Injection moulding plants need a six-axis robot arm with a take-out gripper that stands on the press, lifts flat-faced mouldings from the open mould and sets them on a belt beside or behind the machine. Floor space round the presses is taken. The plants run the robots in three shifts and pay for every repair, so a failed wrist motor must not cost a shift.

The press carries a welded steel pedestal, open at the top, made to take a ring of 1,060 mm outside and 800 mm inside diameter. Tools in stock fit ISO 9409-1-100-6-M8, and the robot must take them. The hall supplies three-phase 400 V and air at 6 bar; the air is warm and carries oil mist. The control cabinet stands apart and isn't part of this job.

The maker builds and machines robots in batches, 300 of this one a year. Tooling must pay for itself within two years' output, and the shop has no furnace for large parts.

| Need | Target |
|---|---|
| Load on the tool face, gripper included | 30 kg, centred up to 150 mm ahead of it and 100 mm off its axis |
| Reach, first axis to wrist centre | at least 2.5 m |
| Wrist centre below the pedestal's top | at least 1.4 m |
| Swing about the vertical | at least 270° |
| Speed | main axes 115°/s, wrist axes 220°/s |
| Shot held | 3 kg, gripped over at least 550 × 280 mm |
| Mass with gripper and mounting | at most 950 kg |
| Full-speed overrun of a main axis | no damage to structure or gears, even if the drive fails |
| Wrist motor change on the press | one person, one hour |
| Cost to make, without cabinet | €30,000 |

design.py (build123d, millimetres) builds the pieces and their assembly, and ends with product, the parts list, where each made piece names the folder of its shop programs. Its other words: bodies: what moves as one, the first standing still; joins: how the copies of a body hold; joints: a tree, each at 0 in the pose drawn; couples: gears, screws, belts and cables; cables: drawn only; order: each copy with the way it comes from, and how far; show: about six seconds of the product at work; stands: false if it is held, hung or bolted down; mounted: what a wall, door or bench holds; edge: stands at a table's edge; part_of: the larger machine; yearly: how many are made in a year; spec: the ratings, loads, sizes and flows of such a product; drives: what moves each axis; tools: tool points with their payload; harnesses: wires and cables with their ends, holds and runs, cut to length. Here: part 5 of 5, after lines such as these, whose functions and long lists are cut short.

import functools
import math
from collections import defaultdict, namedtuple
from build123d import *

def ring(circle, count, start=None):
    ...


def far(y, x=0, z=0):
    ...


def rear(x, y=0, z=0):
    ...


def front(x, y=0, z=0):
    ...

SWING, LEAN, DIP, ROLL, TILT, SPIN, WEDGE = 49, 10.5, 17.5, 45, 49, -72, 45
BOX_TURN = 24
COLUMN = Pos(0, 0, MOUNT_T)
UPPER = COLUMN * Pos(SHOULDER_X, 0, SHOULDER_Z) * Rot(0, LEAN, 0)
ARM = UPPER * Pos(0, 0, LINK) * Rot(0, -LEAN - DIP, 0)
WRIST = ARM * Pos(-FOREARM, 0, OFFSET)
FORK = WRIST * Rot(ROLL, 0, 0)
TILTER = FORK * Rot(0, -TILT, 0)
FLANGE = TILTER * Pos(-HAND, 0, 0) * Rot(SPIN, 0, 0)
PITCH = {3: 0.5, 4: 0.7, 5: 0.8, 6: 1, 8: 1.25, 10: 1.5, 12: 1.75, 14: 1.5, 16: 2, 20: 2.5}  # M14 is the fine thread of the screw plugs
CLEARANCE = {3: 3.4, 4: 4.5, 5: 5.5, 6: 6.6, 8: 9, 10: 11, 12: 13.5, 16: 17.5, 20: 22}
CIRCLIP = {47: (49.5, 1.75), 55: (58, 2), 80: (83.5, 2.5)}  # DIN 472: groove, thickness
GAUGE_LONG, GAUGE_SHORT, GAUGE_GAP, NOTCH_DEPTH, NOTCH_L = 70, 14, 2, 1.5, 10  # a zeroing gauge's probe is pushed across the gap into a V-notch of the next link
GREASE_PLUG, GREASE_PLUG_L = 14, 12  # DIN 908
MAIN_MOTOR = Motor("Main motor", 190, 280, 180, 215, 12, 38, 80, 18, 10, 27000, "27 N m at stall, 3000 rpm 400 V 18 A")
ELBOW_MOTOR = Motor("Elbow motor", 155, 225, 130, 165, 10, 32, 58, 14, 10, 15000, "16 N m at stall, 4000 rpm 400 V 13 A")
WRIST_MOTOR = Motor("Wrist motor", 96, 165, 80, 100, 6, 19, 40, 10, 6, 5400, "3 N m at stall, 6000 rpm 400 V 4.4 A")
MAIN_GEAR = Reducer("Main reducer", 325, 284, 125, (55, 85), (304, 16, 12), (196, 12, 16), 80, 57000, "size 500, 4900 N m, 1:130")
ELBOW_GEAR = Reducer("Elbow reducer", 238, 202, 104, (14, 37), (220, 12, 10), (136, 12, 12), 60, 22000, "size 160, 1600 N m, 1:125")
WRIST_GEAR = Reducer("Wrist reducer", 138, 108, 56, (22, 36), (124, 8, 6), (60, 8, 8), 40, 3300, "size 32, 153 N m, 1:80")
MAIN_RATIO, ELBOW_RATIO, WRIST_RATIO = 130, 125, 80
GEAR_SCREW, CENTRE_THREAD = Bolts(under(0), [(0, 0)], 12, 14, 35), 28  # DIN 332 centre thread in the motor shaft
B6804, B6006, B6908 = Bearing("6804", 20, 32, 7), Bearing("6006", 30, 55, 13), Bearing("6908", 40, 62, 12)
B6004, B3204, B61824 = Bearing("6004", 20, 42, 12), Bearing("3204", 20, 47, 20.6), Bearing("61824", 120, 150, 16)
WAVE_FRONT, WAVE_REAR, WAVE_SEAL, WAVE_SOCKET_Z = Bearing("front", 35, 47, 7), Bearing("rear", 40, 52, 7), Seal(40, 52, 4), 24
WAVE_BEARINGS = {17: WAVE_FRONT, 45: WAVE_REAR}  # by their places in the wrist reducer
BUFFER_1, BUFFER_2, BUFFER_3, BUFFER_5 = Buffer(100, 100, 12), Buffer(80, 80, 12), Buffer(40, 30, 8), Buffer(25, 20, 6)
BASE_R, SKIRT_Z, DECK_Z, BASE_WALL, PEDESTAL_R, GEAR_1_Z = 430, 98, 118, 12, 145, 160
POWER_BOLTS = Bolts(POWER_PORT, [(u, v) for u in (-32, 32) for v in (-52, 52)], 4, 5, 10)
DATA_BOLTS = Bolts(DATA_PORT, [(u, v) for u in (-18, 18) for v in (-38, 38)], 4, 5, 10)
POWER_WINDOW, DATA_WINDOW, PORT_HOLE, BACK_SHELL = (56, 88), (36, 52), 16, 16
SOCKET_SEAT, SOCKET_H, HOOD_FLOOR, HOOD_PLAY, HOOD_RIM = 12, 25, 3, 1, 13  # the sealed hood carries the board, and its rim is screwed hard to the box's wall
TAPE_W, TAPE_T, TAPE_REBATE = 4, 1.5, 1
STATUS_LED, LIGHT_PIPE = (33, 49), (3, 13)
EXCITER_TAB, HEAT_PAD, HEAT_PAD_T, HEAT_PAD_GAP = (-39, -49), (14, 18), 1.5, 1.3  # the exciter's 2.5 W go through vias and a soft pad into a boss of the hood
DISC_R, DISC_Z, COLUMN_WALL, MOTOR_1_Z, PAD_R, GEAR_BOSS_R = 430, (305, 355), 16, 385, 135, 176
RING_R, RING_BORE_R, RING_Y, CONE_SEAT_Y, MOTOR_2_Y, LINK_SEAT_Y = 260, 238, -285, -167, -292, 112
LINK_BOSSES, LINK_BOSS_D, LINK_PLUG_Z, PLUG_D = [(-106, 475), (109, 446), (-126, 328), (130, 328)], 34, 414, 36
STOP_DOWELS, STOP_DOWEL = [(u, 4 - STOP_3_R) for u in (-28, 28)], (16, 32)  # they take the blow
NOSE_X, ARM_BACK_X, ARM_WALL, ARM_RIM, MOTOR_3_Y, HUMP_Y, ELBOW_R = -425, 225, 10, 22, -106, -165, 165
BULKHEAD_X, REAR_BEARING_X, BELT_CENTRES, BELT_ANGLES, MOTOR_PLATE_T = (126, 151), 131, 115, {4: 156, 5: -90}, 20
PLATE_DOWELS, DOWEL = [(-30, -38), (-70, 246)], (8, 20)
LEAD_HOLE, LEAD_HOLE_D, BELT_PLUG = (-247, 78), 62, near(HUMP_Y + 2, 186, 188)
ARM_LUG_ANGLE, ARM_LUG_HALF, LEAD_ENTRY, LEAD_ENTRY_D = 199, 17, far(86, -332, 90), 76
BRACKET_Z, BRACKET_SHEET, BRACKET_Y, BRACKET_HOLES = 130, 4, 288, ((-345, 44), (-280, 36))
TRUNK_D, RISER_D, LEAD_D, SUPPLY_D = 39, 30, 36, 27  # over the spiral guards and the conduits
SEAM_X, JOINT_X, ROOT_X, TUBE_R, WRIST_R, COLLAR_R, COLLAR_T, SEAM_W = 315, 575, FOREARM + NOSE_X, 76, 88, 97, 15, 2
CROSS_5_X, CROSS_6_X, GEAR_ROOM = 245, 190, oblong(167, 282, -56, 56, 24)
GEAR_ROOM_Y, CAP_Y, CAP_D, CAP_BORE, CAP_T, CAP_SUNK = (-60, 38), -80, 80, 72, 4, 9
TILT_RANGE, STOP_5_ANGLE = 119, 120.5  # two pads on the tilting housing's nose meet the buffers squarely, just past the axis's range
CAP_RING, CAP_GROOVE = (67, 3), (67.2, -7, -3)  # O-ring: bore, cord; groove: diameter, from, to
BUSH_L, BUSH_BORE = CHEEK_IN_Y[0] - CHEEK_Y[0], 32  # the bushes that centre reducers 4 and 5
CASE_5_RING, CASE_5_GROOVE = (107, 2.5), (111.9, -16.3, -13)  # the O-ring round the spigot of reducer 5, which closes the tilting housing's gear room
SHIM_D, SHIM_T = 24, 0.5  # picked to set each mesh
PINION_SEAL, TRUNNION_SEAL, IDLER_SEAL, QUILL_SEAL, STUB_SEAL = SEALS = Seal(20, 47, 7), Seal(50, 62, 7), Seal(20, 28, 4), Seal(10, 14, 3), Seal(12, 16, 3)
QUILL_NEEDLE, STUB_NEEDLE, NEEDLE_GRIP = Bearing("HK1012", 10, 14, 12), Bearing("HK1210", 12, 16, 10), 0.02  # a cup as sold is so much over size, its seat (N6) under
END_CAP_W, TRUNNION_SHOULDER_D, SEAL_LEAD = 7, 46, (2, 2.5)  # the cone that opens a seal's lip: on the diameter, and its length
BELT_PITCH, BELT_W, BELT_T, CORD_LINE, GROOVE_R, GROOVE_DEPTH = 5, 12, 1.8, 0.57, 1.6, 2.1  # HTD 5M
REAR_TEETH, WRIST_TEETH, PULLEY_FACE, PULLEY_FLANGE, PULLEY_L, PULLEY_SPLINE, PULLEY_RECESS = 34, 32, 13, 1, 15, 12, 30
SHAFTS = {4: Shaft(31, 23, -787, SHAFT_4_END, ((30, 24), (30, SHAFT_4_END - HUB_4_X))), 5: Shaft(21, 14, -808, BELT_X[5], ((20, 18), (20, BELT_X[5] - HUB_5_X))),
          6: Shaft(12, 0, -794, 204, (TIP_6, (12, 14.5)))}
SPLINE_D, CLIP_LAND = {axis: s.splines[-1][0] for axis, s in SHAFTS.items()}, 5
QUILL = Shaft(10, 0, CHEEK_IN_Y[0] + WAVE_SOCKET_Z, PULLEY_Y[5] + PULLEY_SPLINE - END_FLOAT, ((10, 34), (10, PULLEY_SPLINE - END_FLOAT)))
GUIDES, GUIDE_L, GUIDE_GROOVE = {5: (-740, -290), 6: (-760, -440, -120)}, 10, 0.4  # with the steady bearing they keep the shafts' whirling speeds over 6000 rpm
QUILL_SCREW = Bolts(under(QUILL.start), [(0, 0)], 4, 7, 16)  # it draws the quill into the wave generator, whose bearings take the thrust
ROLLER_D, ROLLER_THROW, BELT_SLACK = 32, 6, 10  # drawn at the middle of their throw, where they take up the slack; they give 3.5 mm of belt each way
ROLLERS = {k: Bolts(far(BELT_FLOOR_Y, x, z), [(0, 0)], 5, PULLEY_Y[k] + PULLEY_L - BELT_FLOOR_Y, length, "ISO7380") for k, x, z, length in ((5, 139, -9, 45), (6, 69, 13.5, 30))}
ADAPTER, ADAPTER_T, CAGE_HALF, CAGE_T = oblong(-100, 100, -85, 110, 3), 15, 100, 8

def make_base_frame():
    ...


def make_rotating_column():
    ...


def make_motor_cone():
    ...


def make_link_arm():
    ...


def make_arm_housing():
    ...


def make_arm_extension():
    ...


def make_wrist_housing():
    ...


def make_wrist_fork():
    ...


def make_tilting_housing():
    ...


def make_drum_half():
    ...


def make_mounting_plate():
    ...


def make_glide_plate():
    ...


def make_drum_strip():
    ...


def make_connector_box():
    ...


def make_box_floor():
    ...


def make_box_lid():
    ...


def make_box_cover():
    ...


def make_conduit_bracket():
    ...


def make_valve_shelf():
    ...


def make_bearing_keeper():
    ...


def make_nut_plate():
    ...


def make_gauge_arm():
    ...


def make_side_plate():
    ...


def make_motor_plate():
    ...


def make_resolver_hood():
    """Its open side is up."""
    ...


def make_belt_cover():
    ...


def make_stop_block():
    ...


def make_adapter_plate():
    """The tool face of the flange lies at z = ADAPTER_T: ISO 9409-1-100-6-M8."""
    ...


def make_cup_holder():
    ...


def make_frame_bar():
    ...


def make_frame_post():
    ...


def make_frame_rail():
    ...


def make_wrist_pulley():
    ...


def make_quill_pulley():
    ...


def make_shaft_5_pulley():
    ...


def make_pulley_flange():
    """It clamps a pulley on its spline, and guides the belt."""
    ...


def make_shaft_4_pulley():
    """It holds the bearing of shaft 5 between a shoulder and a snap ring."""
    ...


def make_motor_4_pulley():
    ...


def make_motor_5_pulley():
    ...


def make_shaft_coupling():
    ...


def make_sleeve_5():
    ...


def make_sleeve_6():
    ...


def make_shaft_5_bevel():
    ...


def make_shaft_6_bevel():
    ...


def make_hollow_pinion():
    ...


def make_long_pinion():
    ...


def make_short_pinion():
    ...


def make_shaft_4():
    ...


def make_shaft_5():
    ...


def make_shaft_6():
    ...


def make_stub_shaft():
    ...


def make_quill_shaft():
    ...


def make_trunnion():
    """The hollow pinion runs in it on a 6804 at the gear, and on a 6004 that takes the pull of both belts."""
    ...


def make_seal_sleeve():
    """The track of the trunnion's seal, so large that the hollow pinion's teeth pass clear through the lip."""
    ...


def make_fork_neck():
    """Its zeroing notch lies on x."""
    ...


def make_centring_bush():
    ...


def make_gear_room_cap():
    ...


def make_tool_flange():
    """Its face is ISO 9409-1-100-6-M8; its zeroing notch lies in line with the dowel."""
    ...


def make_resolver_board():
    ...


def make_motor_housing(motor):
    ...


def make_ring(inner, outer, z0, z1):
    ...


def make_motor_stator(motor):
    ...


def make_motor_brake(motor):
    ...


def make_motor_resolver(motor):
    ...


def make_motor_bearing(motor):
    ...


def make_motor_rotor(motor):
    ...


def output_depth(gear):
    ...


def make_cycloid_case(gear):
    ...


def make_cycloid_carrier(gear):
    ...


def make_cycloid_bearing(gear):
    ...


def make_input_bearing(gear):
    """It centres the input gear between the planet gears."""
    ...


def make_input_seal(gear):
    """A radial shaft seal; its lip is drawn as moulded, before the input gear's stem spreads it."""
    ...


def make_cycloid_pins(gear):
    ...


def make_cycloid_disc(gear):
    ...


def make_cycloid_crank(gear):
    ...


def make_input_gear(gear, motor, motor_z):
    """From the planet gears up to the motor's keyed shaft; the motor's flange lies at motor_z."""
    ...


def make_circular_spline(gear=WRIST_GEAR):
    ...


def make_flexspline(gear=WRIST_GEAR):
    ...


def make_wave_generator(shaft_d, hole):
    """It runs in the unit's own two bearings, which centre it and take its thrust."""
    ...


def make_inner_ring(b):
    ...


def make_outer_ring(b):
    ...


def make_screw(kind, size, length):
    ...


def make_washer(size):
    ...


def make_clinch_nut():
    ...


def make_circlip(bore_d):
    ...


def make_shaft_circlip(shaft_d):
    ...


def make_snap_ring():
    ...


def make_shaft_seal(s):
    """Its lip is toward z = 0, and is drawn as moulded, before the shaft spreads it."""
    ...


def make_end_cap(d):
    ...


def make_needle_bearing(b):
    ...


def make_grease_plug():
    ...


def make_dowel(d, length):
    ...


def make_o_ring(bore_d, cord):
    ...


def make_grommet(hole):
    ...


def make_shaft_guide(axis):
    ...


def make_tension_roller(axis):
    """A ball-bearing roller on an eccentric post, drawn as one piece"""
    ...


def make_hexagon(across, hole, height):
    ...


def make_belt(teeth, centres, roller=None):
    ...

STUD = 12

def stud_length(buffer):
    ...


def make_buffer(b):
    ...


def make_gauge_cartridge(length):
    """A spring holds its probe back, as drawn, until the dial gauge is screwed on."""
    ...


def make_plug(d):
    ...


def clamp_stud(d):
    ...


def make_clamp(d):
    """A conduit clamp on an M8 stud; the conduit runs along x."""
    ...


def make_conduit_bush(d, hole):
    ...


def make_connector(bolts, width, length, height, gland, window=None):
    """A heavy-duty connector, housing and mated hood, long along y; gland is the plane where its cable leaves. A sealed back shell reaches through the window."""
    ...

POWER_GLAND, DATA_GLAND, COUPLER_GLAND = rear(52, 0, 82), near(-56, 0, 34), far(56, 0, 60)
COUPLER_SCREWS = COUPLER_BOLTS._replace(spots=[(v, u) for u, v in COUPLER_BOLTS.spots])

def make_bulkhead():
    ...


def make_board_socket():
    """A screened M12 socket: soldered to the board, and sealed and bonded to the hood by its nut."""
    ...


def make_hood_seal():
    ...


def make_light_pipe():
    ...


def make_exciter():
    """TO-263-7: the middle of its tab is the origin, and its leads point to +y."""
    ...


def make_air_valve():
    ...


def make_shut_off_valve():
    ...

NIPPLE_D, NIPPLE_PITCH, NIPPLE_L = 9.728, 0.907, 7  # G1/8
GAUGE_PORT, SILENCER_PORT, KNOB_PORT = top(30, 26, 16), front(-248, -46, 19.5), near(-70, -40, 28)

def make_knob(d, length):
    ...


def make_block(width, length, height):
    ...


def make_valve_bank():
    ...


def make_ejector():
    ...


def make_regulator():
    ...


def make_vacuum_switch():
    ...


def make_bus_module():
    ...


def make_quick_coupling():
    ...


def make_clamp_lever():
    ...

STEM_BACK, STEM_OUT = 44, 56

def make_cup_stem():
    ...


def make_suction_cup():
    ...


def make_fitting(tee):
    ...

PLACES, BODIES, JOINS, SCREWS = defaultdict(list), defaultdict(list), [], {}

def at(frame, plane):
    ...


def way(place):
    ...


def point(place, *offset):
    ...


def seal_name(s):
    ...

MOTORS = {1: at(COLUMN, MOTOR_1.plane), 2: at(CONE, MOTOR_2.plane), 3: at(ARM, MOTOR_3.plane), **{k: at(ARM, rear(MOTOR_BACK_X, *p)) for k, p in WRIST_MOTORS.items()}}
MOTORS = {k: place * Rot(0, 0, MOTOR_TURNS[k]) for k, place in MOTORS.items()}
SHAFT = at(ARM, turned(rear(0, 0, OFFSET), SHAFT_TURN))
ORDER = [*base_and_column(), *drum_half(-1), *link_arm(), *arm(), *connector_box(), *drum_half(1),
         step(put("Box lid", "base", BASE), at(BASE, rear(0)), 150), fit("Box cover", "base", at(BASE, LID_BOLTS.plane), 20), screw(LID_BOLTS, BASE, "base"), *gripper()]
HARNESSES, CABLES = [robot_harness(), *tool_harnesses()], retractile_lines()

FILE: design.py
# ======== Product

SILVER, BLACK = "#c3c5c7 paint", "#17181a paint"


def made(material, finish, *names):
    return {name: {"folder": name.lower().replace(" ", "_"), "material": material, "finish": finish} for name in names}


def bought(what, finish, grams, *threads, material="steel"):
    return {"bought": what, "finish": finish, "material": material, "grams": round(grams, 1), **({"threads": list(threads)} if threads else {})}


def thread(male, d, z0, z1, spot=(0, 0), pitch=None):
    return {"male": male, "d": d, "pitch": pitch or PITCH[d], "from": [*spot, z0], "to": [*spot, z1]}

def port(plane):
    return {"male": False, "d": NIPPLE_D, "pitch": NIPPLE_PITCH, "from": point(plane.location), "to": point(plane.location, 0, 0, -NIPPLE_L - 2)}


def output_threads(gear):
    circle, count, size = gear.output_bolts
    return [thread(False, size, 0, output_depth(gear), spot) for spot in ring(circle, count)]


def drive_pieces():
    out = {}
    for m in (MAIN_MOTOR, ELBOW_MOTOR, WRIST_MOTOR):
        what = f"AC servo motor {m.rating} with 24 V brake, resolver and temperature sensor"
        shares = (("housing", BLACK, 0.37), ("stator", "copper", 0.29), ("brake", "blackened steel", 0.09), ("resolver", "brass", 0.02), ("bearing", "steel", 0.005))
        out |= {f"{m.name} {part}": bought(what, finish, m.grams * share) for part, finish, share in shares}
        out[f"{m.name} rotor"] = bought(what, "steel", m.grams * 0.22, *[thread(False, GEAR_SCREW.size, -m.reach, CENTRE_THREAD - m.reach)] * (m != WRIST_MOTOR))
    for gear, axes in ((MAIN_GEAR, (1, 2)), (ELBOW_GEAR, (3,))):
        what = f"two-stage cycloidal reducer {gear.rating}, sealed and grease filled"
        shares = (("case", SILVER, 0.28), ("pin ring", "steel", 0.02), ("bearing", "chrome", 0.04), ("input bearing", "chrome", 0.007), ("disc", "blackened steel", 0.07), ("crank", "steel", 0.03))
        out |= {f"{gear.name} {part}": bought(what, finish, gear.grams * share) for part, finish, share in shares}
        out[f"{gear.name} carrier"] = bought(what, "steel", gear.grams * 0.37, *output_threads(gear))
        out[f"{gear.name} input seal"] = bought(what, "brown rubber", 20, material="rubber FKM")
        out |= {f"Input gear {k}": bought(what, "steel", gear.grams * 0.02) for k in axes}
    what = f"strain wave reducer unit {WRIST_GEAR.rating}, sealed, with a splined input in its own bearings"
    out |= {"Circular spline": bought(what, SILVER, 1600), "Cross roller bearing": bought(what, "chrome", 300), "Flexspline": bought(what, "steel", 800, *output_threads(WRIST_GEAR))}
    out |= {f"Wave generator {k}": bought(what, "blackened steel", 500) for k in (4, 5, 6)}
    shares = ("inner", 0.25), ("outer", 0.75)  # of a bearing's mass; the balls count with the outer ring
    out |= {f"Wrist reducer {b.name} bearing {ring_} ring": bought(what, "chrome", 36 * share) for b in WAVE_BEARINGS.values() for ring_, share in shares}
    out["Wrist reducer input seal"] = bought(what, "brown rubber", 5, material="rubber FKM")
    for b, grams in ((B6804, 0), (B6004, 0), (B6006, 116), (B6908, 112), (B3204, 140), (B61824, 650)):
        what = f"sealed ball bearing {b.name}-2RS {b.bore}x{b.outer}x{b.width}"
        out |= {f"Bearing {b.name} {ring_} ring": bought(what, "steel", grams * share) if grams else {"bought": f"BEARING {b.name}"} for ring_, share in shares}
    return out


def belt_piece(teeth, centres, slack=0):
    return bought(f"high-torque glass-cord toothed belt HTD {teeth * BELT_PITCH + 2 * centres + slack}-5M-{BELT_W}", "black rubber", 28, material="rubber CR")


VALVE, SHUT_OFF = "fieldbus solenoid air valve 24 V 2 W with regulator and pressure switch", "shut-off air valve with G1/8 silencer"
BANK_UNIT, NIPPLE = "fieldbus valve bank 24 V 6 W with six vacuum ejectors", thread(True, NIPPLE_D, 0, -NIPPLE_L, pitch=NIPPLE_PITCH)
PIECES = {
    **made("mild steel S235", "#1f3556 paint", "Mounting plate"),
    **made("ductile iron", SILVER, "Base frame"),
    **made("aluminium A356", SILVER, "Rotating column", "Motor cone", "Link arm", "Arm housing", "Arm extension", "Wrist housing", "Wrist fork", "Tilting housing"),
    **made("aluminium 6061-T6", SILVER, "Motor plate", "Belt cover", "Stop block", "Gear room cap", "Gauge arm"),
    **made("steel DC01", BLACK, "Drum half", "Connector box", "Box lid", "Box cover"),
    **made("steel DC01", "zinc steel", "Drum strip", "Bearing keeper"),
    **made("mild steel S235", "blackened steel", "Nut plate"),
    **made("acetal (POM)", "black plastic", "Glide plate"),
    **made("mild steel S235", BLACK, "Conduit bracket", "Box floor"),
    **made("aluminium 6061-T6", BLACK, "Valve shelf"),
    **made("alloy steel 42CrMo4", "steel", "Shaft 4", "Shaft 5", "Shaft 6", "Quill shaft", "Stub shaft", "Sleeve 5", "Sleeve 6", "Seal sleeve"),
    **made("steel C45", "blackened steel", "Trunnion", "Shaft coupling", "Centring bush"),
    **made("aluminium 7075-T6", "aluminium", "Wrist pulley", "Quill pulley", "Shaft 4 pulley", "Shaft 5 pulley", "Motor 4 pulley", "Motor 5 pulley", "Pulley flange"),
    **made("alloy steel 42CrMo4", "steel", "Shaft 5 bevel", "Shaft 6 bevel", "Hollow pinion", "Long pinion", "Short pinion", "Tool flange"),
    **made("aluminium 6061-T6", "aluminium", "Adapter plate", "Side plate", "Cup holder", "Fork neck", "Resolver hood"),
    **made("aluminium 6063-T6", "aluminium", "Frame bar", "Frame post", "Frame rail"),
    **made("FR4", "green", "Resolver board"),
    **drive_pieces(),
    **{name: {"bought": f"{kind} M{size}x{length}", "finish": "zinc steel"} for name, (kind, size, length) in SCREWS.items()},
    "Motor belt": belt_piece(REAR_TEETH, BELT_CENTRES), "Axis 5 belt": belt_piece(WRIST_TEETH, CROSS_5_X, BELT_SLACK), "Axis 6 belt": belt_piece(WRIST_TEETH, CROSS_6_X, BELT_SLACK),
    "Dowel 8": {"bought": "ISO2338 8x20"},
    "Dowel 16": bought("hardened dowel pin ISO 8734, 16 m6 x 32", "steel", 50),
    "Lock nut": {"bought": "ISO4035 M16x1.5"},
    "Clinch nut": {"bought": "CLINCH M4"},
    "Cap O-ring": {"bought": "ORING 67x3", "material": "rubber NBR"},
    "Reducer O-ring": {"bought": "ORING 107x2.5", "material": "rubber NBR"},
    "Washer M5": bought("large washer ISO 7093, 5.3x15x1.2", "zinc steel", 1),
    **{f"Washer M{size}": {"bought": f"ISO7089 M{size}", "finish": "zinc steel"} for size in (6, 12, 16)},  # 300 HV
    **{f"Circlip {d}": bought(f"internal circlip DIN 472 {d}x{t}", "blackened steel", d * d * t / 500, material="spring steel") | {"flexible": True} for d, (_, t) in CIRCLIP.items()},
    "Shaft circlip": bought("external circlip DIN 471 20x1.2", "blackened steel", 1, material="spring steel") | {"flexible": True},
    "Shaft circlip 30": bought("external circlip DIN 471 30x1.5", "blackened steel", 3, material="spring steel") | {"flexible": True},
    "Snap ring": bought("internal circlip without lugs, SB 32x1.5", "blackened steel", 2, material="spring steel") | {"flexible": True},
    "Shim": bought(f"precision shim ring 20x{SHIM_D}, picked from 0.3 to 0.7", "steel", 0.5),
    **{f"Needle bearing {b.name}": bought(f"drawn cup needle bearing {b.name} {b.bore}x{b.outer}x{b.width}", "steel", 5) for b in (QUILL_NEEDLE, STUB_NEEDLE)},
    **{seal_name(s): bought(f"radial shaft seal {s.bore}x{s.outer}x{s.width}", "brown rubber", (s.outer ** 2 - s.bore ** 2) * s.width / 1000, material="rubber FKM") for s in SEALS},
    **{f"End cap {d}": bought(f"rubber-cased end cap {d}x{END_CAP_W}", "#b4b6b8 rubber", d / 3, material="rubber NBR") for d in (B3204.outer, BUSH_BORE)},
    "Grease plug": bought("magnetic screw plug DIN 908 M14x1.5 with sealing ring", "zinc steel", 18, thread(True, GREASE_PLUG, 0, -GREASE_PLUG_L)),
    **{f"Shaft {k} guide": bought(f"slit PTFE guide ring for bore {SHAFTS[k - 1].bore}, {GUIDE_L} wide", "#6b5a3c plastic", 2, material="PTFE") | {"flexible": True} for k in GUIDES},
    **{f"Tension roller {k}": bought(f"eccentric tension roller {ROLLER_D} on a post, {bolts.grip} high", "steel", 45) for k, bolts in ROLLERS.items()},
    **{f"Grommet {d}": bought(f"cable grommet {d}", "black rubber", 0.3 * d, material="rubber EPDM") for d in (LEAD_HOLE_D, LEAD_ENTRY_D)},
    **{f"{name} socket": bought(f"screened M12 board socket, {poles} poles, IP67, M16x1.5 for the panel", "nickel", 18, thread(True, 16, SOCKET_SEAT, SOCKET_H, pitch=1.5), material="brass")
       for name, poles in (("Resolver", 8), ("Data", 4))},
    "Hood seal": bought(f"self-adhesive closed-cell sealing tape {TAPE_W}x{TAPE_T}, laid round the rim", "black rubber", 1, material="foam"),
    "Exciter amplifier": bought("power operational amplifier OPA547F, TO-263-7, 60 V 0.5 A", "black plastic", 1.5, material="copper"),
    "Light pipe": bought(f"sealed press-in light pipe {LIGHT_PIPE[0]}x{LIGHT_PIPE[1]}", "clear", 0.1, material="PC"),
    "Thermal pad": bought(f"self-adhesive soft thermal gap pad {HEAT_PAD[0]}x{HEAT_PAD[1]}x{HEAT_PAD_T}, 3 W/m K", "#8fa0b4 rubber", 1, material="silicone"),
    "Board spacer": bought("hexagon spacer M3x12", "brass", 2, thread(False, 3, 0, SOCKET_SEAT), material="brass"),
    **{f"Buffer {b.d}": bought(f"{kind} stop buffer {b.d}x{b.length} with M{b.stud} stud", "black rubber", grams, thread(True, b.stud, 0, -stud_length(b)), material="rubber")
       for b, kind, grams in ((BUFFER_1, "cellular polyurethane", 650), (BUFFER_2, "cellular polyurethane", 380), (BUFFER_3, "polyurethane", 60), (BUFFER_5, "polyurethane", 18))},
    **{f"Gauge cartridge {length}": bought(f"zeroing gauge cartridge M8 with cap and sprung probe, reach {length}, stroke 5", "steel", 22 + length / 5, thread(True, 8, 0, -STUD)) for length in (GAUGE_LONG, GAUGE_SHORT)},
    "Blanking plug": bought("blanking plug 36", "black rubber", 8, material="rubber EPDM"),
    **{f"{name} clamp": bought(f"hinged conduit clamp {d} with M8 stud", "black plastic", d, thread(True, 8, 0, -clamp_stud(d)), material="PA6")
       for name, d in (("Trunk", TRUNK_D), ("Riser", RISER_D), ("Lead", LEAD_D), ("Supply", SUPPLY_D))},
    **{f"{name} bush": bought(f"split conduit clip {d} for a panel hole", "black plastic", 15, material="PA6") for name, d in (("Lead", LEAD_D), ("Supply", SUPPLY_D))},
    "Motor connector": bought("modular heavy-duty connector, 38 poles 500 V, power contacts 40 A, IP65, housing with sealed back shell, and hood", "#9a9da0 paint", 900, material="aluminium"),
    "Data connector": bought("heavy-duty connector, 6 poles, IP65, housing with sealed back shell, and hood", "#9a9da0 paint", 300, material="aluminium"),
    "Tool connector": bought("heavy-duty connector, 10 poles, housing and hood", "#9a9da0 paint", 380, material="aluminium"),
    "Air bulkhead": bought("bulkhead push-in fitting 8 mm", "brass", 40, thread(True, 16, 0, -16, pitch=1.5), material="brass"),
    "Bus socket": bought("M12 panel socket, 5 poles", "nickel", 30, thread(True, 16, 0, -16, pitch=1.5), material="brass"),
    "Air valve": bought(VALVE, BLACK, 800, material="aluminium"), "Valve knob": bought(VALVE, "#e8c020 plastic", 15, material="PA6"),
    "Pressure switch": bought(VALVE, "#e8793a plastic", 40, material="PA6"),
    "Shut-off valve": bought(SHUT_OFF, BLACK, 300, port(SILENCER_PORT), material="aluminium"), "Silencer": bought(SHUT_OFF, "#3f8fc0 plastic", 20, NIPPLE, material="PP"),
    "Valve bank": bought(BANK_UNIT, BLACK, 450, material="aluminium"), "Vacuum ejector": bought(BANK_UNIT, "#8c7a58 plastic", 45, material="PA6"),
    "Regulator": bought("pressure regulator G1/8", "aluminium", 130, port(GAUGE_PORT), material="aluminium"),
    "Pressure gauge": bought("pressure gauge 40, 0-10 bar, G1/8", "white plastic", 40, NIPPLE, material="ABS"),
    "Vacuum switch": bought("vacuum switch 24 V", "white plastic", 30, material="ABS"),
    "Bus module": bought("fieldbus terminal module 24 V, five M12 ports", "#d8d6cc plastic", 160, material="PA6"),
    "Air inlet": bought("quick air coupling on an M8 stud", "nickel", 70, thread(True, 8, 0, -CAGE_T), material="brass"),
    "Bus coupling": bought("M12 coupling, 5 poles, on an M8 stud", "nickel", 60, thread(True, 8, 0, -CAGE_T), material="brass"),
    "Clamp lever": bought("adjustable clamp lever M5x25", "#f0552a plastic", 30, thread(True, 5, 0, -25)),
    "Cup stem": bought("suction cup stem M10, G1/8 port for the cup and M5 port for the air", "nickel", 48, thread(True, 10, 0, -STEM_BACK), thread(False, NIPPLE_D, STEM_OUT, STEM_OUT - NIPPLE_L - 2, pitch=NIPPLE_PITCH),
                             thread(False, 5, -STEM_BACK, 8 - STEM_BACK), material="brass"),
    "Suction cup": bought("bellows suction cup 40 with G1/8 nipple", "#b8b4ac rubber", 15, NIPPLE, material="silicone"),
    **{f"{name} fitting": bought(f"swivel push-in {name.lower()} fitting M5 for 6 mm tube", "#2f5fa8 plastic", 8, thread(True, 5, 0, -5), material="PBT-GF30") for name in ("Tee", "Elbow")}}


def hinge(name, parent, child, place, *limits):
    return {"name": name, "type": "hinge", "on": parent, "moves": child, "at": point(place), "axis": way(place), **({"range": list(limits)} if limits else {})}


def geared(follows, drive, ratio, *between, unit=False):
    return {"follows": follows, "drive": drive, "ratio": ratio, "between": list(between), **({"unit": True} if unit else {})}


def belted(follows, drive, belt_, *between):
    return {"follows": follows, "drive": drive, "belt": belt_, "between": list(between)}


def copies(name, shape):
    return [place * shape for place in PLACES[name]]


if __name__ == "__main__":
    assembly = Compound(children=[
        *copies("Mounting plate", make_mounting_plate()),  # Mounting plate
        *copies("Base frame", make_base_frame()),  # Base frame
        *copies("Rotating column", make_rotating_column()),  # Rotating column
        *copies("Motor cone", make_motor_cone()),  # Motor cone
        *copies("Link arm", make_link_arm()),  # Link arm
        *copies("Arm housing", make_arm_housing()),  # Arm housing
        *copies("Arm extension", make_arm_extension()),  # Arm extension
        *copies("Wrist housing", make_wrist_housing()),  # Wrist housing
        *copies("Wrist fork", make_wrist_fork()),  # Wrist fork
        *copies("Tilting housing", make_tilting_housing()),  # Tilting housing
        *copies("Motor plate", make_motor_plate()),  # Motor plate
        *copies("Belt cover", make_belt_cover()),  # Belt cover
        *copies("Stop block", make_stop_block()),  # Stop block
        *copies("Gear room cap", make_gear_room_cap()),  # Gear room cap
        *copies("Gauge arm", make_gauge_arm()),  # Gauge arm
        *copies("Fork neck", make_fork_neck()),  # Fork neck
        *copies("Centring bush", make_centring_bush()),  # Centring bush
        *copies("Drum half", make_drum_half()),  # Drum half
        *copies("Connector box", make_connector_box()),  # Connector box
        *copies("Box floor", make_box_floor()),  # Box floor
        *copies("Box lid", make_box_lid()),  # Box lid
        *copies("Box cover", make_box_cover()),  # Box cover
        *copies("Drum strip", make_drum_strip()),  # Drum strip
        *copies("Glide plate", make_glide_plate()),  # Glide plate
        *copies("Bearing keeper", make_bearing_keeper()),  # Bearing keeper
        *copies("Nut plate", make_nut_plate()),  # Nut plate
        *copies("Pulley flange", make_pulley_flange()),  # Pulley flange
        *copies("Conduit bracket", make_conduit_bracket()),  # Conduit bracket
        *copies("Valve shelf", make_valve_shelf()),  # Valve shelf
        *copies("Shaft 4", make_shaft_4()),  # Shaft 4
        *copies("Shaft 5", make_shaft_5()),  # Shaft 5
        *copies("Shaft 6", make_shaft_6()),  # Shaft 6
        *copies("Quill shaft", make_quill_shaft()),  # Quill shaft
        *copies("Stub shaft", make_stub_shaft()),  # Stub shaft
        *copies("Sleeve 5", make_sleeve_5()),  # Sleeve 5
        *copies("Sleeve 6", make_sleeve_6()),  # Sleeve 6
        *copies("Trunnion", make_trunnion()),  # Trunnion
        *copies("Seal sleeve", make_seal_sleeve()),  # Seal sleeve
        *copies("Shaft coupling", make_shaft_coupling()),  # Shaft coupling
        *copies("Wrist pulley", make_wrist_pulley()),  # Wrist pulley
        *copies("Quill pulley", make_quill_pulley()),  # Quill pulley
        *copies("Shaft 4 pulley", make_shaft_4_pulley()),  # Shaft 4 pulley
        *copies("Shaft 5 pulley", make_shaft_5_pulley()),  # Shaft 5 pulley
        *copies("Motor 4 pulley", make_motor_4_pulley()),  # Motor 4 pulley
        *copies("Motor 5 pulley", make_motor_5_pulley()),  # Motor 5 pulley
        *copies("Shaft 5 bevel", make_shaft_5_bevel()),  # Shaft 5 bevel
        *copies("Shaft 6 bevel", make_shaft_6_bevel()),  # Shaft 6 bevel
        *copies("Hollow pinion", make_hollow_pinion()),  # Hollow pinion
        *copies("Long pinion", make_long_pinion()),  # Long pinion
        *copies("Short pinion", make_short_pinion()),  # Short pinion
        *copies("Tool flange", make_tool_flange()),  # Tool flange
        *copies("Adapter plate", make_adapter_plate()),  # Adapter plate
        *copies("Side plate", make_side_plate()),  # Side plate
        *copies("Cup holder", make_cup_holder()),  # Cup holder
        *copies("Frame bar", make_frame_bar()),  # Frame bar
        *copies("Frame post", make_frame_post()),  # Frame post
        *copies("Frame rail", make_frame_rail()),  # Frame rail
        *copies("Resolver board", make_resolver_board()),  # Resolver board
        *copies("Resolver hood", make_resolver_hood()),  # Resolver hood
        *copies("Main motor housing", make_motor_housing(MAIN_MOTOR)),  # Main motor housing
        *copies("Main motor stator", make_motor_stator(MAIN_MOTOR)),  # Main motor stator
        *copies("Main motor brake", make_motor_brake(MAIN_MOTOR)),  # Main motor brake
        *copies("Main motor resolver", make_motor_resolver(MAIN_MOTOR)),  # Main motor resolver
        *copies("Main motor bearing", make_motor_bearing(MAIN_MOTOR)),  # Main motor bearing
        *copies("Main motor rotor", make_motor_rotor(MAIN_MOTOR)),  # Main motor rotor
        *copies("Elbow motor housing", make_motor_housing(ELBOW_MOTOR)),  # Elbow motor housing
        *copies("Elbow motor stator", make_motor_stator(ELBOW_MOTOR)),  # Elbow motor stator
        *copies("Elbow motor brake", make_motor_brake(ELBOW_MOTOR)),  # Elbow motor brake
        *copies("Elbow motor resolver", make_motor_resolver(ELBOW_MOTOR)),  # Elbow motor resolver
        *copies("Elbow motor bearing", make_motor_bearing(ELBOW_MOTOR)),  # Elbow motor bearing
        *copies("Elbow motor rotor", make_motor_rotor(ELBOW_MOTOR)),  # Elbow motor rotor
        *copies("Wrist motor housing", make_motor_housing(WRIST_MOTOR)),  # Wrist motor housing
        *copies("Wrist motor stator", make_motor_stator(WRIST_MOTOR)),  # Wrist motor stator
        *copies("Wrist motor brake", make_motor_brake(WRIST_MOTOR)),  # Wrist motor brake
        *copies("Wrist motor resolver", make_motor_resolver(WRIST_MOTOR)),  # Wrist motor resolver
        *copies("Wrist motor bearing", make_motor_bearing(WRIST_MOTOR)),  # Wrist motor bearing
        *copies("Wrist motor rotor", make_motor_rotor(WRIST_MOTOR)),  # Wrist motor rotor
        *copies("Main reducer case", make_cycloid_case(MAIN_GEAR)),  # Main reducer case
        *copies("Main reducer pin ring", make_cycloid_pins(MAIN_GEAR)),  # Main reducer pin ring
        *copies("Main reducer bearing", make_cycloid_bearing(MAIN_GEAR)),  # Main reducer bearing
        *copies("Main reducer disc", make_cycloid_disc(MAIN_GEAR)),  # Main reducer disc
        *copies("Main reducer crank", make_cycloid_crank(MAIN_GEAR)),  # Main reducer crank
        *copies("Main reducer carrier", make_cycloid_carrier(MAIN_GEAR)),  # Main reducer carrier
        *copies("Main reducer input seal", make_input_seal(MAIN_GEAR)),  # Main reducer input seal
        *copies("Main reducer input bearing", make_input_bearing(MAIN_GEAR)),  # Main reducer input bearing
        *copies("Input gear 1", make_input_gear(MAIN_GEAR, MAIN_MOTOR, MOTOR_1_Z - GEAR_1_Z)),  # Input gear 1
        *copies("Input gear 2", make_input_gear(MAIN_GEAR, MAIN_MOTOR, LINK_SEAT_Y - MOTOR_2_Y)),  # Input gear 2
        *copies("Elbow reducer case", make_cycloid_case(ELBOW_GEAR)),  # Elbow reducer case
        *copies("Elbow reducer pin ring", make_cycloid_pins(ELBOW_GEAR)),  # Elbow reducer pin ring
        *copies("Elbow reducer bearing", make_cycloid_bearing(ELBOW_GEAR)),  # Elbow reducer bearing
        *copies("Elbow reducer disc", make_cycloid_disc(ELBOW_GEAR)),  # Elbow reducer disc
        *copies("Elbow reducer crank", make_cycloid_crank(ELBOW_GEAR)),  # Elbow reducer crank
        *copies("Elbow reducer carrier", make_cycloid_carrier(ELBOW_GEAR)),  # Elbow reducer carrier
        *copies("Elbow reducer input seal", make_input_seal(ELBOW_GEAR)),  # Elbow reducer input seal
        *copies("Elbow reducer input bearing", make_input_bearing(ELBOW_GEAR)),  # Elbow reducer input bearing
        *copies("Input gear 3", make_input_gear(ELBOW_GEAR, ELBOW_MOTOR, LINK_SEAT_Y - MOTOR_3_Y)),  # Input gear 3
        *copies("Circular spline", make_circular_spline()),  # Circular spline
        *copies("Cross roller bearing", make_ring(74.1, 98, 6, 18)),  # Cross roller bearing
        *copies("Flexspline", make_flexspline()),  # Flexspline
        *copies("Wave generator 4", make_wave_generator(SPLINE_D[4], SPLINE_D[4] + 1)),  # Wave generator 4
        *copies("Wave generator 5", make_wave_generator(QUILL.outer, CLEARANCE[QUILL_SCREW.size])),  # Wave generator 5
        *copies("Wave generator 6", make_wave_generator(B3204.bore, 0)),  # Wave generator 6
        *copies("Wrist reducer front bearing inner ring", make_inner_ring(WAVE_FRONT)),  # Wrist reducer front bearing inner ring
        *copies("Wrist reducer front bearing outer ring", make_outer_ring(WAVE_FRONT)),  # Wrist reducer front bearing outer ring
        *copies("Wrist reducer rear bearing inner ring", make_inner_ring(WAVE_REAR)),  # Wrist reducer rear bearing inner ring
        *copies("Wrist reducer rear bearing outer ring", make_outer_ring(WAVE_REAR)),  # Wrist reducer rear bearing outer ring
        *copies("Wrist reducer input seal", make_shaft_seal(WAVE_SEAL)),  # Wrist reducer input seal
        *copies("Bearing 61824 inner ring", make_inner_ring(B61824)),  # Bearing 61824 inner ring
        *copies("Bearing 61824 outer ring", make_outer_ring(B61824)),  # Bearing 61824 outer ring
        *copies("Bearing 6804 inner ring", make_inner_ring(B6804)),  # Bearing 6804 inner ring
        *copies("Bearing 6804 outer ring", make_outer_ring(B6804)),  # Bearing 6804 outer ring
        *copies("Bearing 6004 inner ring", make_inner_ring(B6004)),  # Bearing 6004 inner ring
        *copies("Bearing 6004 outer ring", make_outer_ring(B6004)),  # Bearing 6004 outer ring
        *copies("Bearing 6006 inner ring", make_inner_ring(B6006)),  # Bearing 6006 inner ring
        *copies("Bearing 6006 outer ring", make_outer_ring(B6006)),  # Bearing 6006 outer ring
        *copies("Bearing 6908 inner ring", make_inner_ring(B6908)),  # Bearing 6908 inner ring
        *copies("Bearing 6908 outer ring", make_outer_ring(B6908)),  # Bearing 6908 outer ring
        *copies("Bearing 3204 inner ring", make_inner_ring(B3204)),  # Bearing 3204 inner ring
        *copies("Bearing 3204 outer ring", make_outer_ring(B3204)),  # Bearing 3204 outer ring
        *copies("Anchor bolt M20x70", make_screw("ISO4017", 20, 70)),  # Anchor bolt M20x70
        *copies("Set screw M5x6", make_screw("ISO4026", 5, 6)),  # Set screw M5x6
        *copies("Cap screw M3x6", make_screw("ISO4762", 3, 6)),  # Cap screw M3x6
        *copies("Cap screw M3x8", make_screw("ISO4762", 3, 8)),  # Cap screw M3x8
        *copies("Cap screw M4x6", make_screw("ISO4762", 4, 6)),  # Cap screw M4x6
        *copies("Cap screw M4x8", make_screw("ISO4762", 4, 8)),  # Cap screw M4x8
        *copies("Cap screw M4x10", make_screw("ISO4762", 4, 10)),  # Cap screw M4x10
        *copies("Cap screw M4x12", make_screw("ISO4762", 4, 12)),  # Cap screw M4x12
        *copies("Cap screw M4x16", make_screw("ISO4762", 4, 16)),  # Cap screw M4x16
        *copies("Cap screw M4x20", make_screw("ISO4762", 4, 20)),  # Cap screw M4x20
        *copies("Cap screw M5x12", make_screw("ISO4762", 5, 12)),  # Cap screw M5x12
        *copies("Cap screw M5x16", make_screw("ISO4762", 5, 16)),  # Cap screw M5x16
        *copies("Cap screw M5x25", make_screw("ISO4762", 5, 25)),  # Cap screw M5x25
        *copies("Cap screw M5x30", make_screw("ISO4762", 5, 30)),  # Cap screw M5x30
        *copies("Cap screw M5x45", make_screw("ISO4762", 5, 45)),  # Cap screw M5x45
        *copies("Cap screw M5x55", make_screw("ISO4762", 5, 55)),  # Cap screw M5x55
        *copies("Cap screw M6x16", make_screw("ISO4762", 6, 16)),  # Cap screw M6x16
        *copies("Cap screw M6x20", make_screw("ISO4762", 6, 20)),  # Cap screw M6x20
        *copies("Cap screw M6x25", make_screw("ISO4762", 6, 25)),  # Cap screw M6x25
        *copies("Cap screw M6x30", make_screw("ISO4762", 6, 30)),  # Cap screw M6x30
        *copies("Cap screw M8x16", make_screw("ISO4762", 8, 16)),  # Cap screw M8x16
        *copies("Cap screw M8x20", make_screw("ISO4762", 8, 20)),  # Cap screw M8x20
        *copies("Cap screw M8x25", make_screw("ISO4762", 8, 25)),  # Cap screw M8x25
        *copies("Cap screw M8x30", make_screw("ISO4762", 8, 30)),  # Cap screw M8x30
        *copies("Cap screw M8x35", make_screw("ISO4762", 8, 35)),  # Cap screw M8x35
        *copies("Cap screw M10x30", make_screw("ISO4762", 10, 30)),  # Cap screw M10x30
        *copies("Cap screw M10x35", make_screw("ISO4762", 10, 35)),  # Cap screw M10x35
        *copies("Cap screw M10x40", make_screw("ISO4762", 10, 40)),  # Cap screw M10x40
        *copies("Cap screw M10x65", make_screw("ISO4762", 10, 65)),  # Cap screw M10x65
        *copies("Cap screw M12x35", make_screw("ISO4762", 12, 35)),  # Cap screw M12x35
        *copies("Cap screw M12x40", make_screw("ISO4762", 12, 40)),  # Cap screw M12x40
        *copies("Cap screw M12x45", make_screw("ISO4762", 12, 45)),  # Cap screw M12x45
        *copies("Cap screw M12x50", make_screw("ISO4762", 12, 50)),  # Cap screw M12x50
        *copies("Cap screw M16x45", make_screw("ISO4762", 16, 45)),  # Cap screw M16x45
        *copies("Cap screw M16x50", make_screw("ISO4762", 16, 50)),  # Cap screw M16x50
        *copies("Button screw M4x12", make_screw("ISO7380", 4, 12)),  # Button screw M4x12
        *copies("Button screw M5x10", make_screw("ISO7380", 5, 10)),  # Button screw M5x10
        *copies("Button screw M5x12", make_screw("ISO7380", 5, 12)),  # Button screw M5x12
        *copies("Button screw M5x30", make_screw("ISO7380", 5, 30)),  # Button screw M5x30
        *copies("Button screw M5x45", make_screw("ISO7380", 5, 45)),  # Button screw M5x45
        *copies("Motor belt", make_belt(REAR_TEETH, BELT_CENTRES)),  # Motor belt
        *copies("Axis 5 belt", make_belt(WRIST_TEETH, CROSS_5_X, ROLLERS[5])),  # Axis 5 belt
        *copies("Axis 6 belt", make_belt(WRIST_TEETH, CROSS_6_X, ROLLERS[6])),  # Axis 6 belt
        *copies("Dowel 8", make_dowel(*DOWEL)),  # Dowel 8
        *copies("Dowel 16", make_dowel(*STOP_DOWEL)),  # Dowel 16
        *copies("Lock nut", make_hexagon(24, PORT_HOLE, 8)),  # Lock nut
        *copies("Clinch nut", make_clinch_nut()),  # Clinch nut
        *copies("Cap O-ring", make_o_ring(*CAP_RING)),  # Cap O-ring
        *copies("Reducer O-ring", make_o_ring(*CASE_5_RING)),  # Reducer O-ring
        *copies("Washer M5", make_washer(5)),  # Washer M5
        *copies("Washer M6", make_washer(6)),  # Washer M6
        *copies("Washer M12", make_washer(12)),  # Washer M12
        *copies("Washer M16", make_washer(16)),  # Washer M16
        *copies("Shaft circlip", make_shaft_circlip(B3204.bore)),  # Shaft circlip
        *copies("Shaft circlip 30", make_shaft_circlip(B6006.bore)),  # Shaft circlip 30
        *copies("Snap ring", make_snap_ring()),  # Snap ring
        *copies("Circlip 47", make_circlip(B3204.outer)),  # Circlip 47
        *copies("Circlip 55", make_circlip(B6006.outer)),  # Circlip 55
        *copies("Circlip 80", make_circlip(CAP_D)),  # Circlip 80
        *copies("Shim", make_ring(B3204.bore + 0.1, SHIM_D, 0, SHIM_T)),  # Shim
        *copies("Needle bearing HK1012", make_needle_bearing(QUILL_NEEDLE)),  # Needle bearing HK1012
        *copies("Needle bearing HK1210", make_needle_bearing(STUB_NEEDLE)),  # Needle bearing HK1210
        *copies("Shaft seal 20x47", make_shaft_seal(PINION_SEAL)),  # Shaft seal 20x47
        *copies("Shaft seal 50x62", make_shaft_seal(TRUNNION_SEAL)),  # Shaft seal 50x62
        *copies("Shaft seal 20x28", make_shaft_seal(IDLER_SEAL)),  # Shaft seal 20x28
        *copies("Shaft seal 10x14", make_shaft_seal(QUILL_SEAL)),  # Shaft seal 10x14
        *copies("Shaft seal 12x16", make_shaft_seal(STUB_SEAL)),  # Shaft seal 12x16
        *copies("End cap 47", make_end_cap(B3204.outer)),  # End cap 47
        *copies("End cap 32", make_end_cap(BUSH_BORE)),  # End cap 32
        *copies("Grease plug", make_grease_plug()),  # Grease plug
        *copies("Shaft 5 guide", make_shaft_guide(5)),  # Shaft 5 guide
        *copies("Shaft 6 guide", make_shaft_guide(6)),  # Shaft 6 guide
        *copies("Tension roller 5", make_tension_roller(5)),  # Tension roller 5
        *copies("Tension roller 6", make_tension_roller(6)),  # Tension roller 6
        *copies("Grommet 62", make_grommet(LEAD_HOLE_D)),  # Grommet 62
        *copies("Grommet 76", make_grommet(LEAD_ENTRY_D)),  # Grommet 76
        *copies("Resolver socket", make_board_socket()),  # Resolver socket
        *copies("Data socket", make_board_socket()),  # Data socket
        *copies("Hood seal", make_hood_seal()),  # Hood seal
        *copies("Exciter amplifier", make_exciter()),  # Exciter amplifier
        *copies("Light pipe", make_light_pipe()),  # Light pipe
        *copies("Thermal pad", make_block(*HEAT_PAD, HEAT_PAD_T)),  # Thermal pad
        *copies("Board spacer", make_hexagon(5.5, 3, SOCKET_SEAT)),  # Board spacer
        *copies("Buffer 100", make_buffer(BUFFER_1)),  # Buffer 100
        *copies("Buffer 80", make_buffer(BUFFER_2)),  # Buffer 80
        *copies("Buffer 40", make_buffer(BUFFER_3)),  # Buffer 40
        *copies("Buffer 25", make_buffer(BUFFER_5)),  # Buffer 25
        *copies("Gauge cartridge 70", make_gauge_cartridge(GAUGE_LONG)),  # Gauge cartridge 70
        *copies("Gauge cartridge 14", make_gauge_cartridge(GAUGE_SHORT)),  # Gauge cartridge 14
        *copies("Blanking plug", make_plug(PLUG_D)),  # Blanking plug
        *copies("Trunk clamp", make_clamp(TRUNK_D)),  # Trunk clamp
        *copies("Riser clamp", make_clamp(RISER_D)),  # Riser clamp
        *copies("Lead clamp", make_clamp(LEAD_D)),  # Lead clamp
        *copies("Supply clamp", make_clamp(SUPPLY_D)),  # Supply clamp
        *copies("Lead bush", make_conduit_bush(LEAD_D, BRACKET_HOLES[0][1])),  # Lead bush
        *copies("Supply bush", make_conduit_bush(SUPPLY_D, BRACKET_HOLES[1][1])),  # Supply bush
        *copies("Motor connector", make_connector(POWER_BOLTS, 58, 92, 112, POWER_GLAND, POWER_WINDOW)),  # Motor connector
        *copies("Data connector", make_connector(DATA_BOLTS, 44, 64, 50, DATA_GLAND, DATA_WINDOW)),  # Data connector
        *copies("Tool connector", make_connector(COUPLER_SCREWS, 40, 72, 78, COUPLER_GLAND)),  # Tool connector
        *copies("Air bulkhead", make_bulkhead()),  # Air bulkhead
        *copies("Bus socket", make_bulkhead()),  # Bus socket
        *copies("Air valve", make_air_valve()),  # Air valve
        *copies("Valve knob", make_knob(32, 18)),  # Valve knob
        *copies("Pressure switch", make_block(30, 30, 14)),  # Pressure switch
        *copies("Shut-off valve", make_shut_off_valve()),  # Shut-off valve
        *copies("Silencer", make_knob(22, 80)),  # Silencer
        *copies("Valve bank", make_valve_bank()),  # Valve bank
        *copies("Vacuum ejector", make_ejector()),  # Vacuum ejector
        *copies("Regulator", make_regulator()),  # Regulator
        *copies("Pressure gauge", make_knob(40, 16)),  # Pressure gauge
        *copies("Vacuum switch", make_vacuum_switch()),  # Vacuum switch
        *copies("Bus module", make_bus_module()),  # Bus module
        *copies("Air inlet", make_quick_coupling()),  # Air inlet
        *copies("Bus coupling", make_quick_coupling()),  # Bus coupling
        *copies("Clamp lever", make_clamp_lever()),  # Clamp lever
        *copies("Cup stem", make_cup_stem()),  # Cup stem
        *copies("Suction cup", make_suction_cup()),  # Suction cup
        *copies("Tee fitting", make_fitting(True)),  # Tee fitting
        *copies("Elbow fitting", make_fitting(False)),  # Elbow fitting
    ])

product = {
    "name": "Six-axis shelf-mounted robot with take-out gripper",
    "yearly": 300,
    "pieces": PIECES,
    "bodies": dict(BODIES),
    "joins": JOINS,

    "joints": [  # each range is the axis's own; the controller keeps wrist and gripper off the base and the forearm
        hinge("A1", "base", "column", COLUMN, -150 - SWING - BOX_TURN, 150 - SWING - BOX_TURN),
        hinge("A2", "column", "link arm", at(UPPER, far(0)), -165 - LEAN, 15 - LEAN),
        hinge("A3", "link arm", "arm", at(ARM, far(0)), 90 + LEAN + DIP - 158, 90 + LEAN + DIP + 120),
        hinge("A4", "arm", "fork", at(WRIST, rear(SEAM_X)), -350 - ROLL, 350 - ROLL),
        hinge("A5", "fork", "tilter", at(FORK, far(0)), TILT - TILT_RANGE, TILT + TILT_RANGE),
        hinge("A6", "tilter", "flange", at(FLANGE, rear(0)), -350 - SPIN, 350 - SPIN),
        hinge("rotor 1", "column", "rotor 1", MOTORS[1]), hinge("rotor 2", "column", "rotor 2", MOTORS[2]),
        *(hinge(f"rotor {k}", "arm", f"rotor {k}", MOTORS[k]) for k in (3, 4, 5)),
        hinge("shaft 4", "arm", "shaft 4", SHAFT), hinge("shaft 5", "fork", "shaft 5", at(FORK, rear(CROSS_5_X))), hinge("shaft 6", "fork", "shaft 6", at(FORK, rear(CROSS_6_X))),
        hinge("cross shaft 5", "fork", "cross shaft 5", at(FORK, far(0, CROSS_5_X))), hinge("cross shaft 6", "fork", "cross shaft 6", at(FORK, far(0, CROSS_6_X))),
        hinge("quill", "fork", "quill", at(FORK, far(0))), hinge("idler 6", "tilter", "idler 6", at(TILTER, far(0))), hinge("pinion 6", "tilter", "pinion 6", at(TILTER, front(0)))],
    "couples": [  # motor 5 also follows axis 4 turn for turn, and motor 6 axes 4 and 5, which the controller adds in
        geared("rotor 1", "A1", -MAIN_RATIO, "Input gear 1-1", "Main reducer crank-1", unit=True),
        geared("rotor 2", "A2", -MAIN_RATIO, "Input gear 2-1", "Main reducer crank-4", unit=True),
        geared("rotor 3", "A3", ELBOW_RATIO, "Input gear 3-1", "Elbow reducer crank-1", unit=True),
        geared("shaft 4", "A4", WRIST_RATIO + 1, "Wave generator 4-1", "Circular spline-3", unit=True),  # the circular spline is the output, as on axis 5
        belted("rotor 4", "shaft 4", "Motor belt-1", "Motor 4 pulley-1", "Shaft 4 pulley-1"),
        geared("quill", "A5", WRIST_RATIO + 1, "Wave generator 5-1", "Circular spline-2", unit=True),
        belted("cross shaft 5", "quill", "Axis 5 belt-1", "Wrist pulley-3", "Quill pulley-1"),
        geared("shaft 5", "cross shaft 5", -1, "Shaft 5 bevel-1", "Long pinion-2"),
        belted("rotor 5", "shaft 5", "Motor belt-2", "Motor 5 pulley-1", "Shaft 5 pulley-1"),
        geared("pinion 6", "A6", WRIST_RATIO, "Wave generator 6-1", "Flexspline-1", unit=True),
        geared("idler 6", "pinion 6", -1, "Hollow pinion-1", "Long pinion-1"),
        belted("cross shaft 6", "idler 6", "Axis 6 belt-1", "Wrist pulley-2", "Wrist pulley-1"),
        geared("shaft 6", "cross shaft 6", 1, "Shaft 6 bevel-1", "Short pinion-1")],
    "drives": [  # the motor's stall torque x ratio x 0.85, or the reducer's rating where that is less
        {"joint": "A1", "by": ["Main motor stator-1", "Main motor rotor-1"], "rated": 2980, "peak": 7800, "speed": 138, "brake": True},
        {"joint": "A2", "by": ["Main motor stator-2", "Main motor rotor-2"], "rated": 2980, "peak": 7800, "speed": 130, "brake": True},
        {"joint": "A3", "by": ["Elbow motor stator-1", "Elbow motor rotor-1"], "rated": 1600, "peak": 3900, "speed": 166, "brake": True},
        {"joint": "A4", "by": ["Wrist motor stator-1", "Wrist motor rotor-1"], "rated": 153, "peak": 395, "speed": 260, "brake": True},
        {"joint": "A5", "by": ["Wrist motor stator-2", "Wrist motor rotor-2"], "rated": 153, "peak": 395, "speed": 245, "brake": True, "with": "A4"},
        {"joint": "A6", "by": ["Wrist motor stator-3", "Wrist motor rotor-3"], "rated": 153, "peak": 395, "speed": 322, "brake": True, "with": "A4"}],  # and with A5
    "tools": [{"on": "Tool flange-1", "at": point(FLANGE), "payload_kg": 30}],  # the gripper counts toward it
    "order": ORDER,
    "harnesses": HARNESSES,
    "cables": CABLES,
    "show": [
        {"move": {"A2": -42, "A3": 22, "A5": 14}, "seconds": 1.3},
        {"move": {"A2": -10, "A3": 30, "A5": -20}, "seconds": 1},
        {"move": {"A1": -155, "A2": -45, "A3": 25, "A4": -45, "A5": -40, "A6": 72}, "seconds": 2},
        {"move": {"A1": 0, "A2": 0, "A3": 0, "A4": 0, "A5": 0, "A6": 0}, "seconds": 2}],
    "stands": False,
    "mounted": ["Mounting plate-1"],  # the top flange of the press's welded pedestal, which is left out
    "part_of": "injection moulding machine",
    "edge": [-1, 0, 560],
    "spec": {"grams": 770000,
             "volts": 400, "mates": [["Tool flange-1", "PCD 100"]], "loads": [{"on": "Tool flange-1", "newtons": 300}]}}
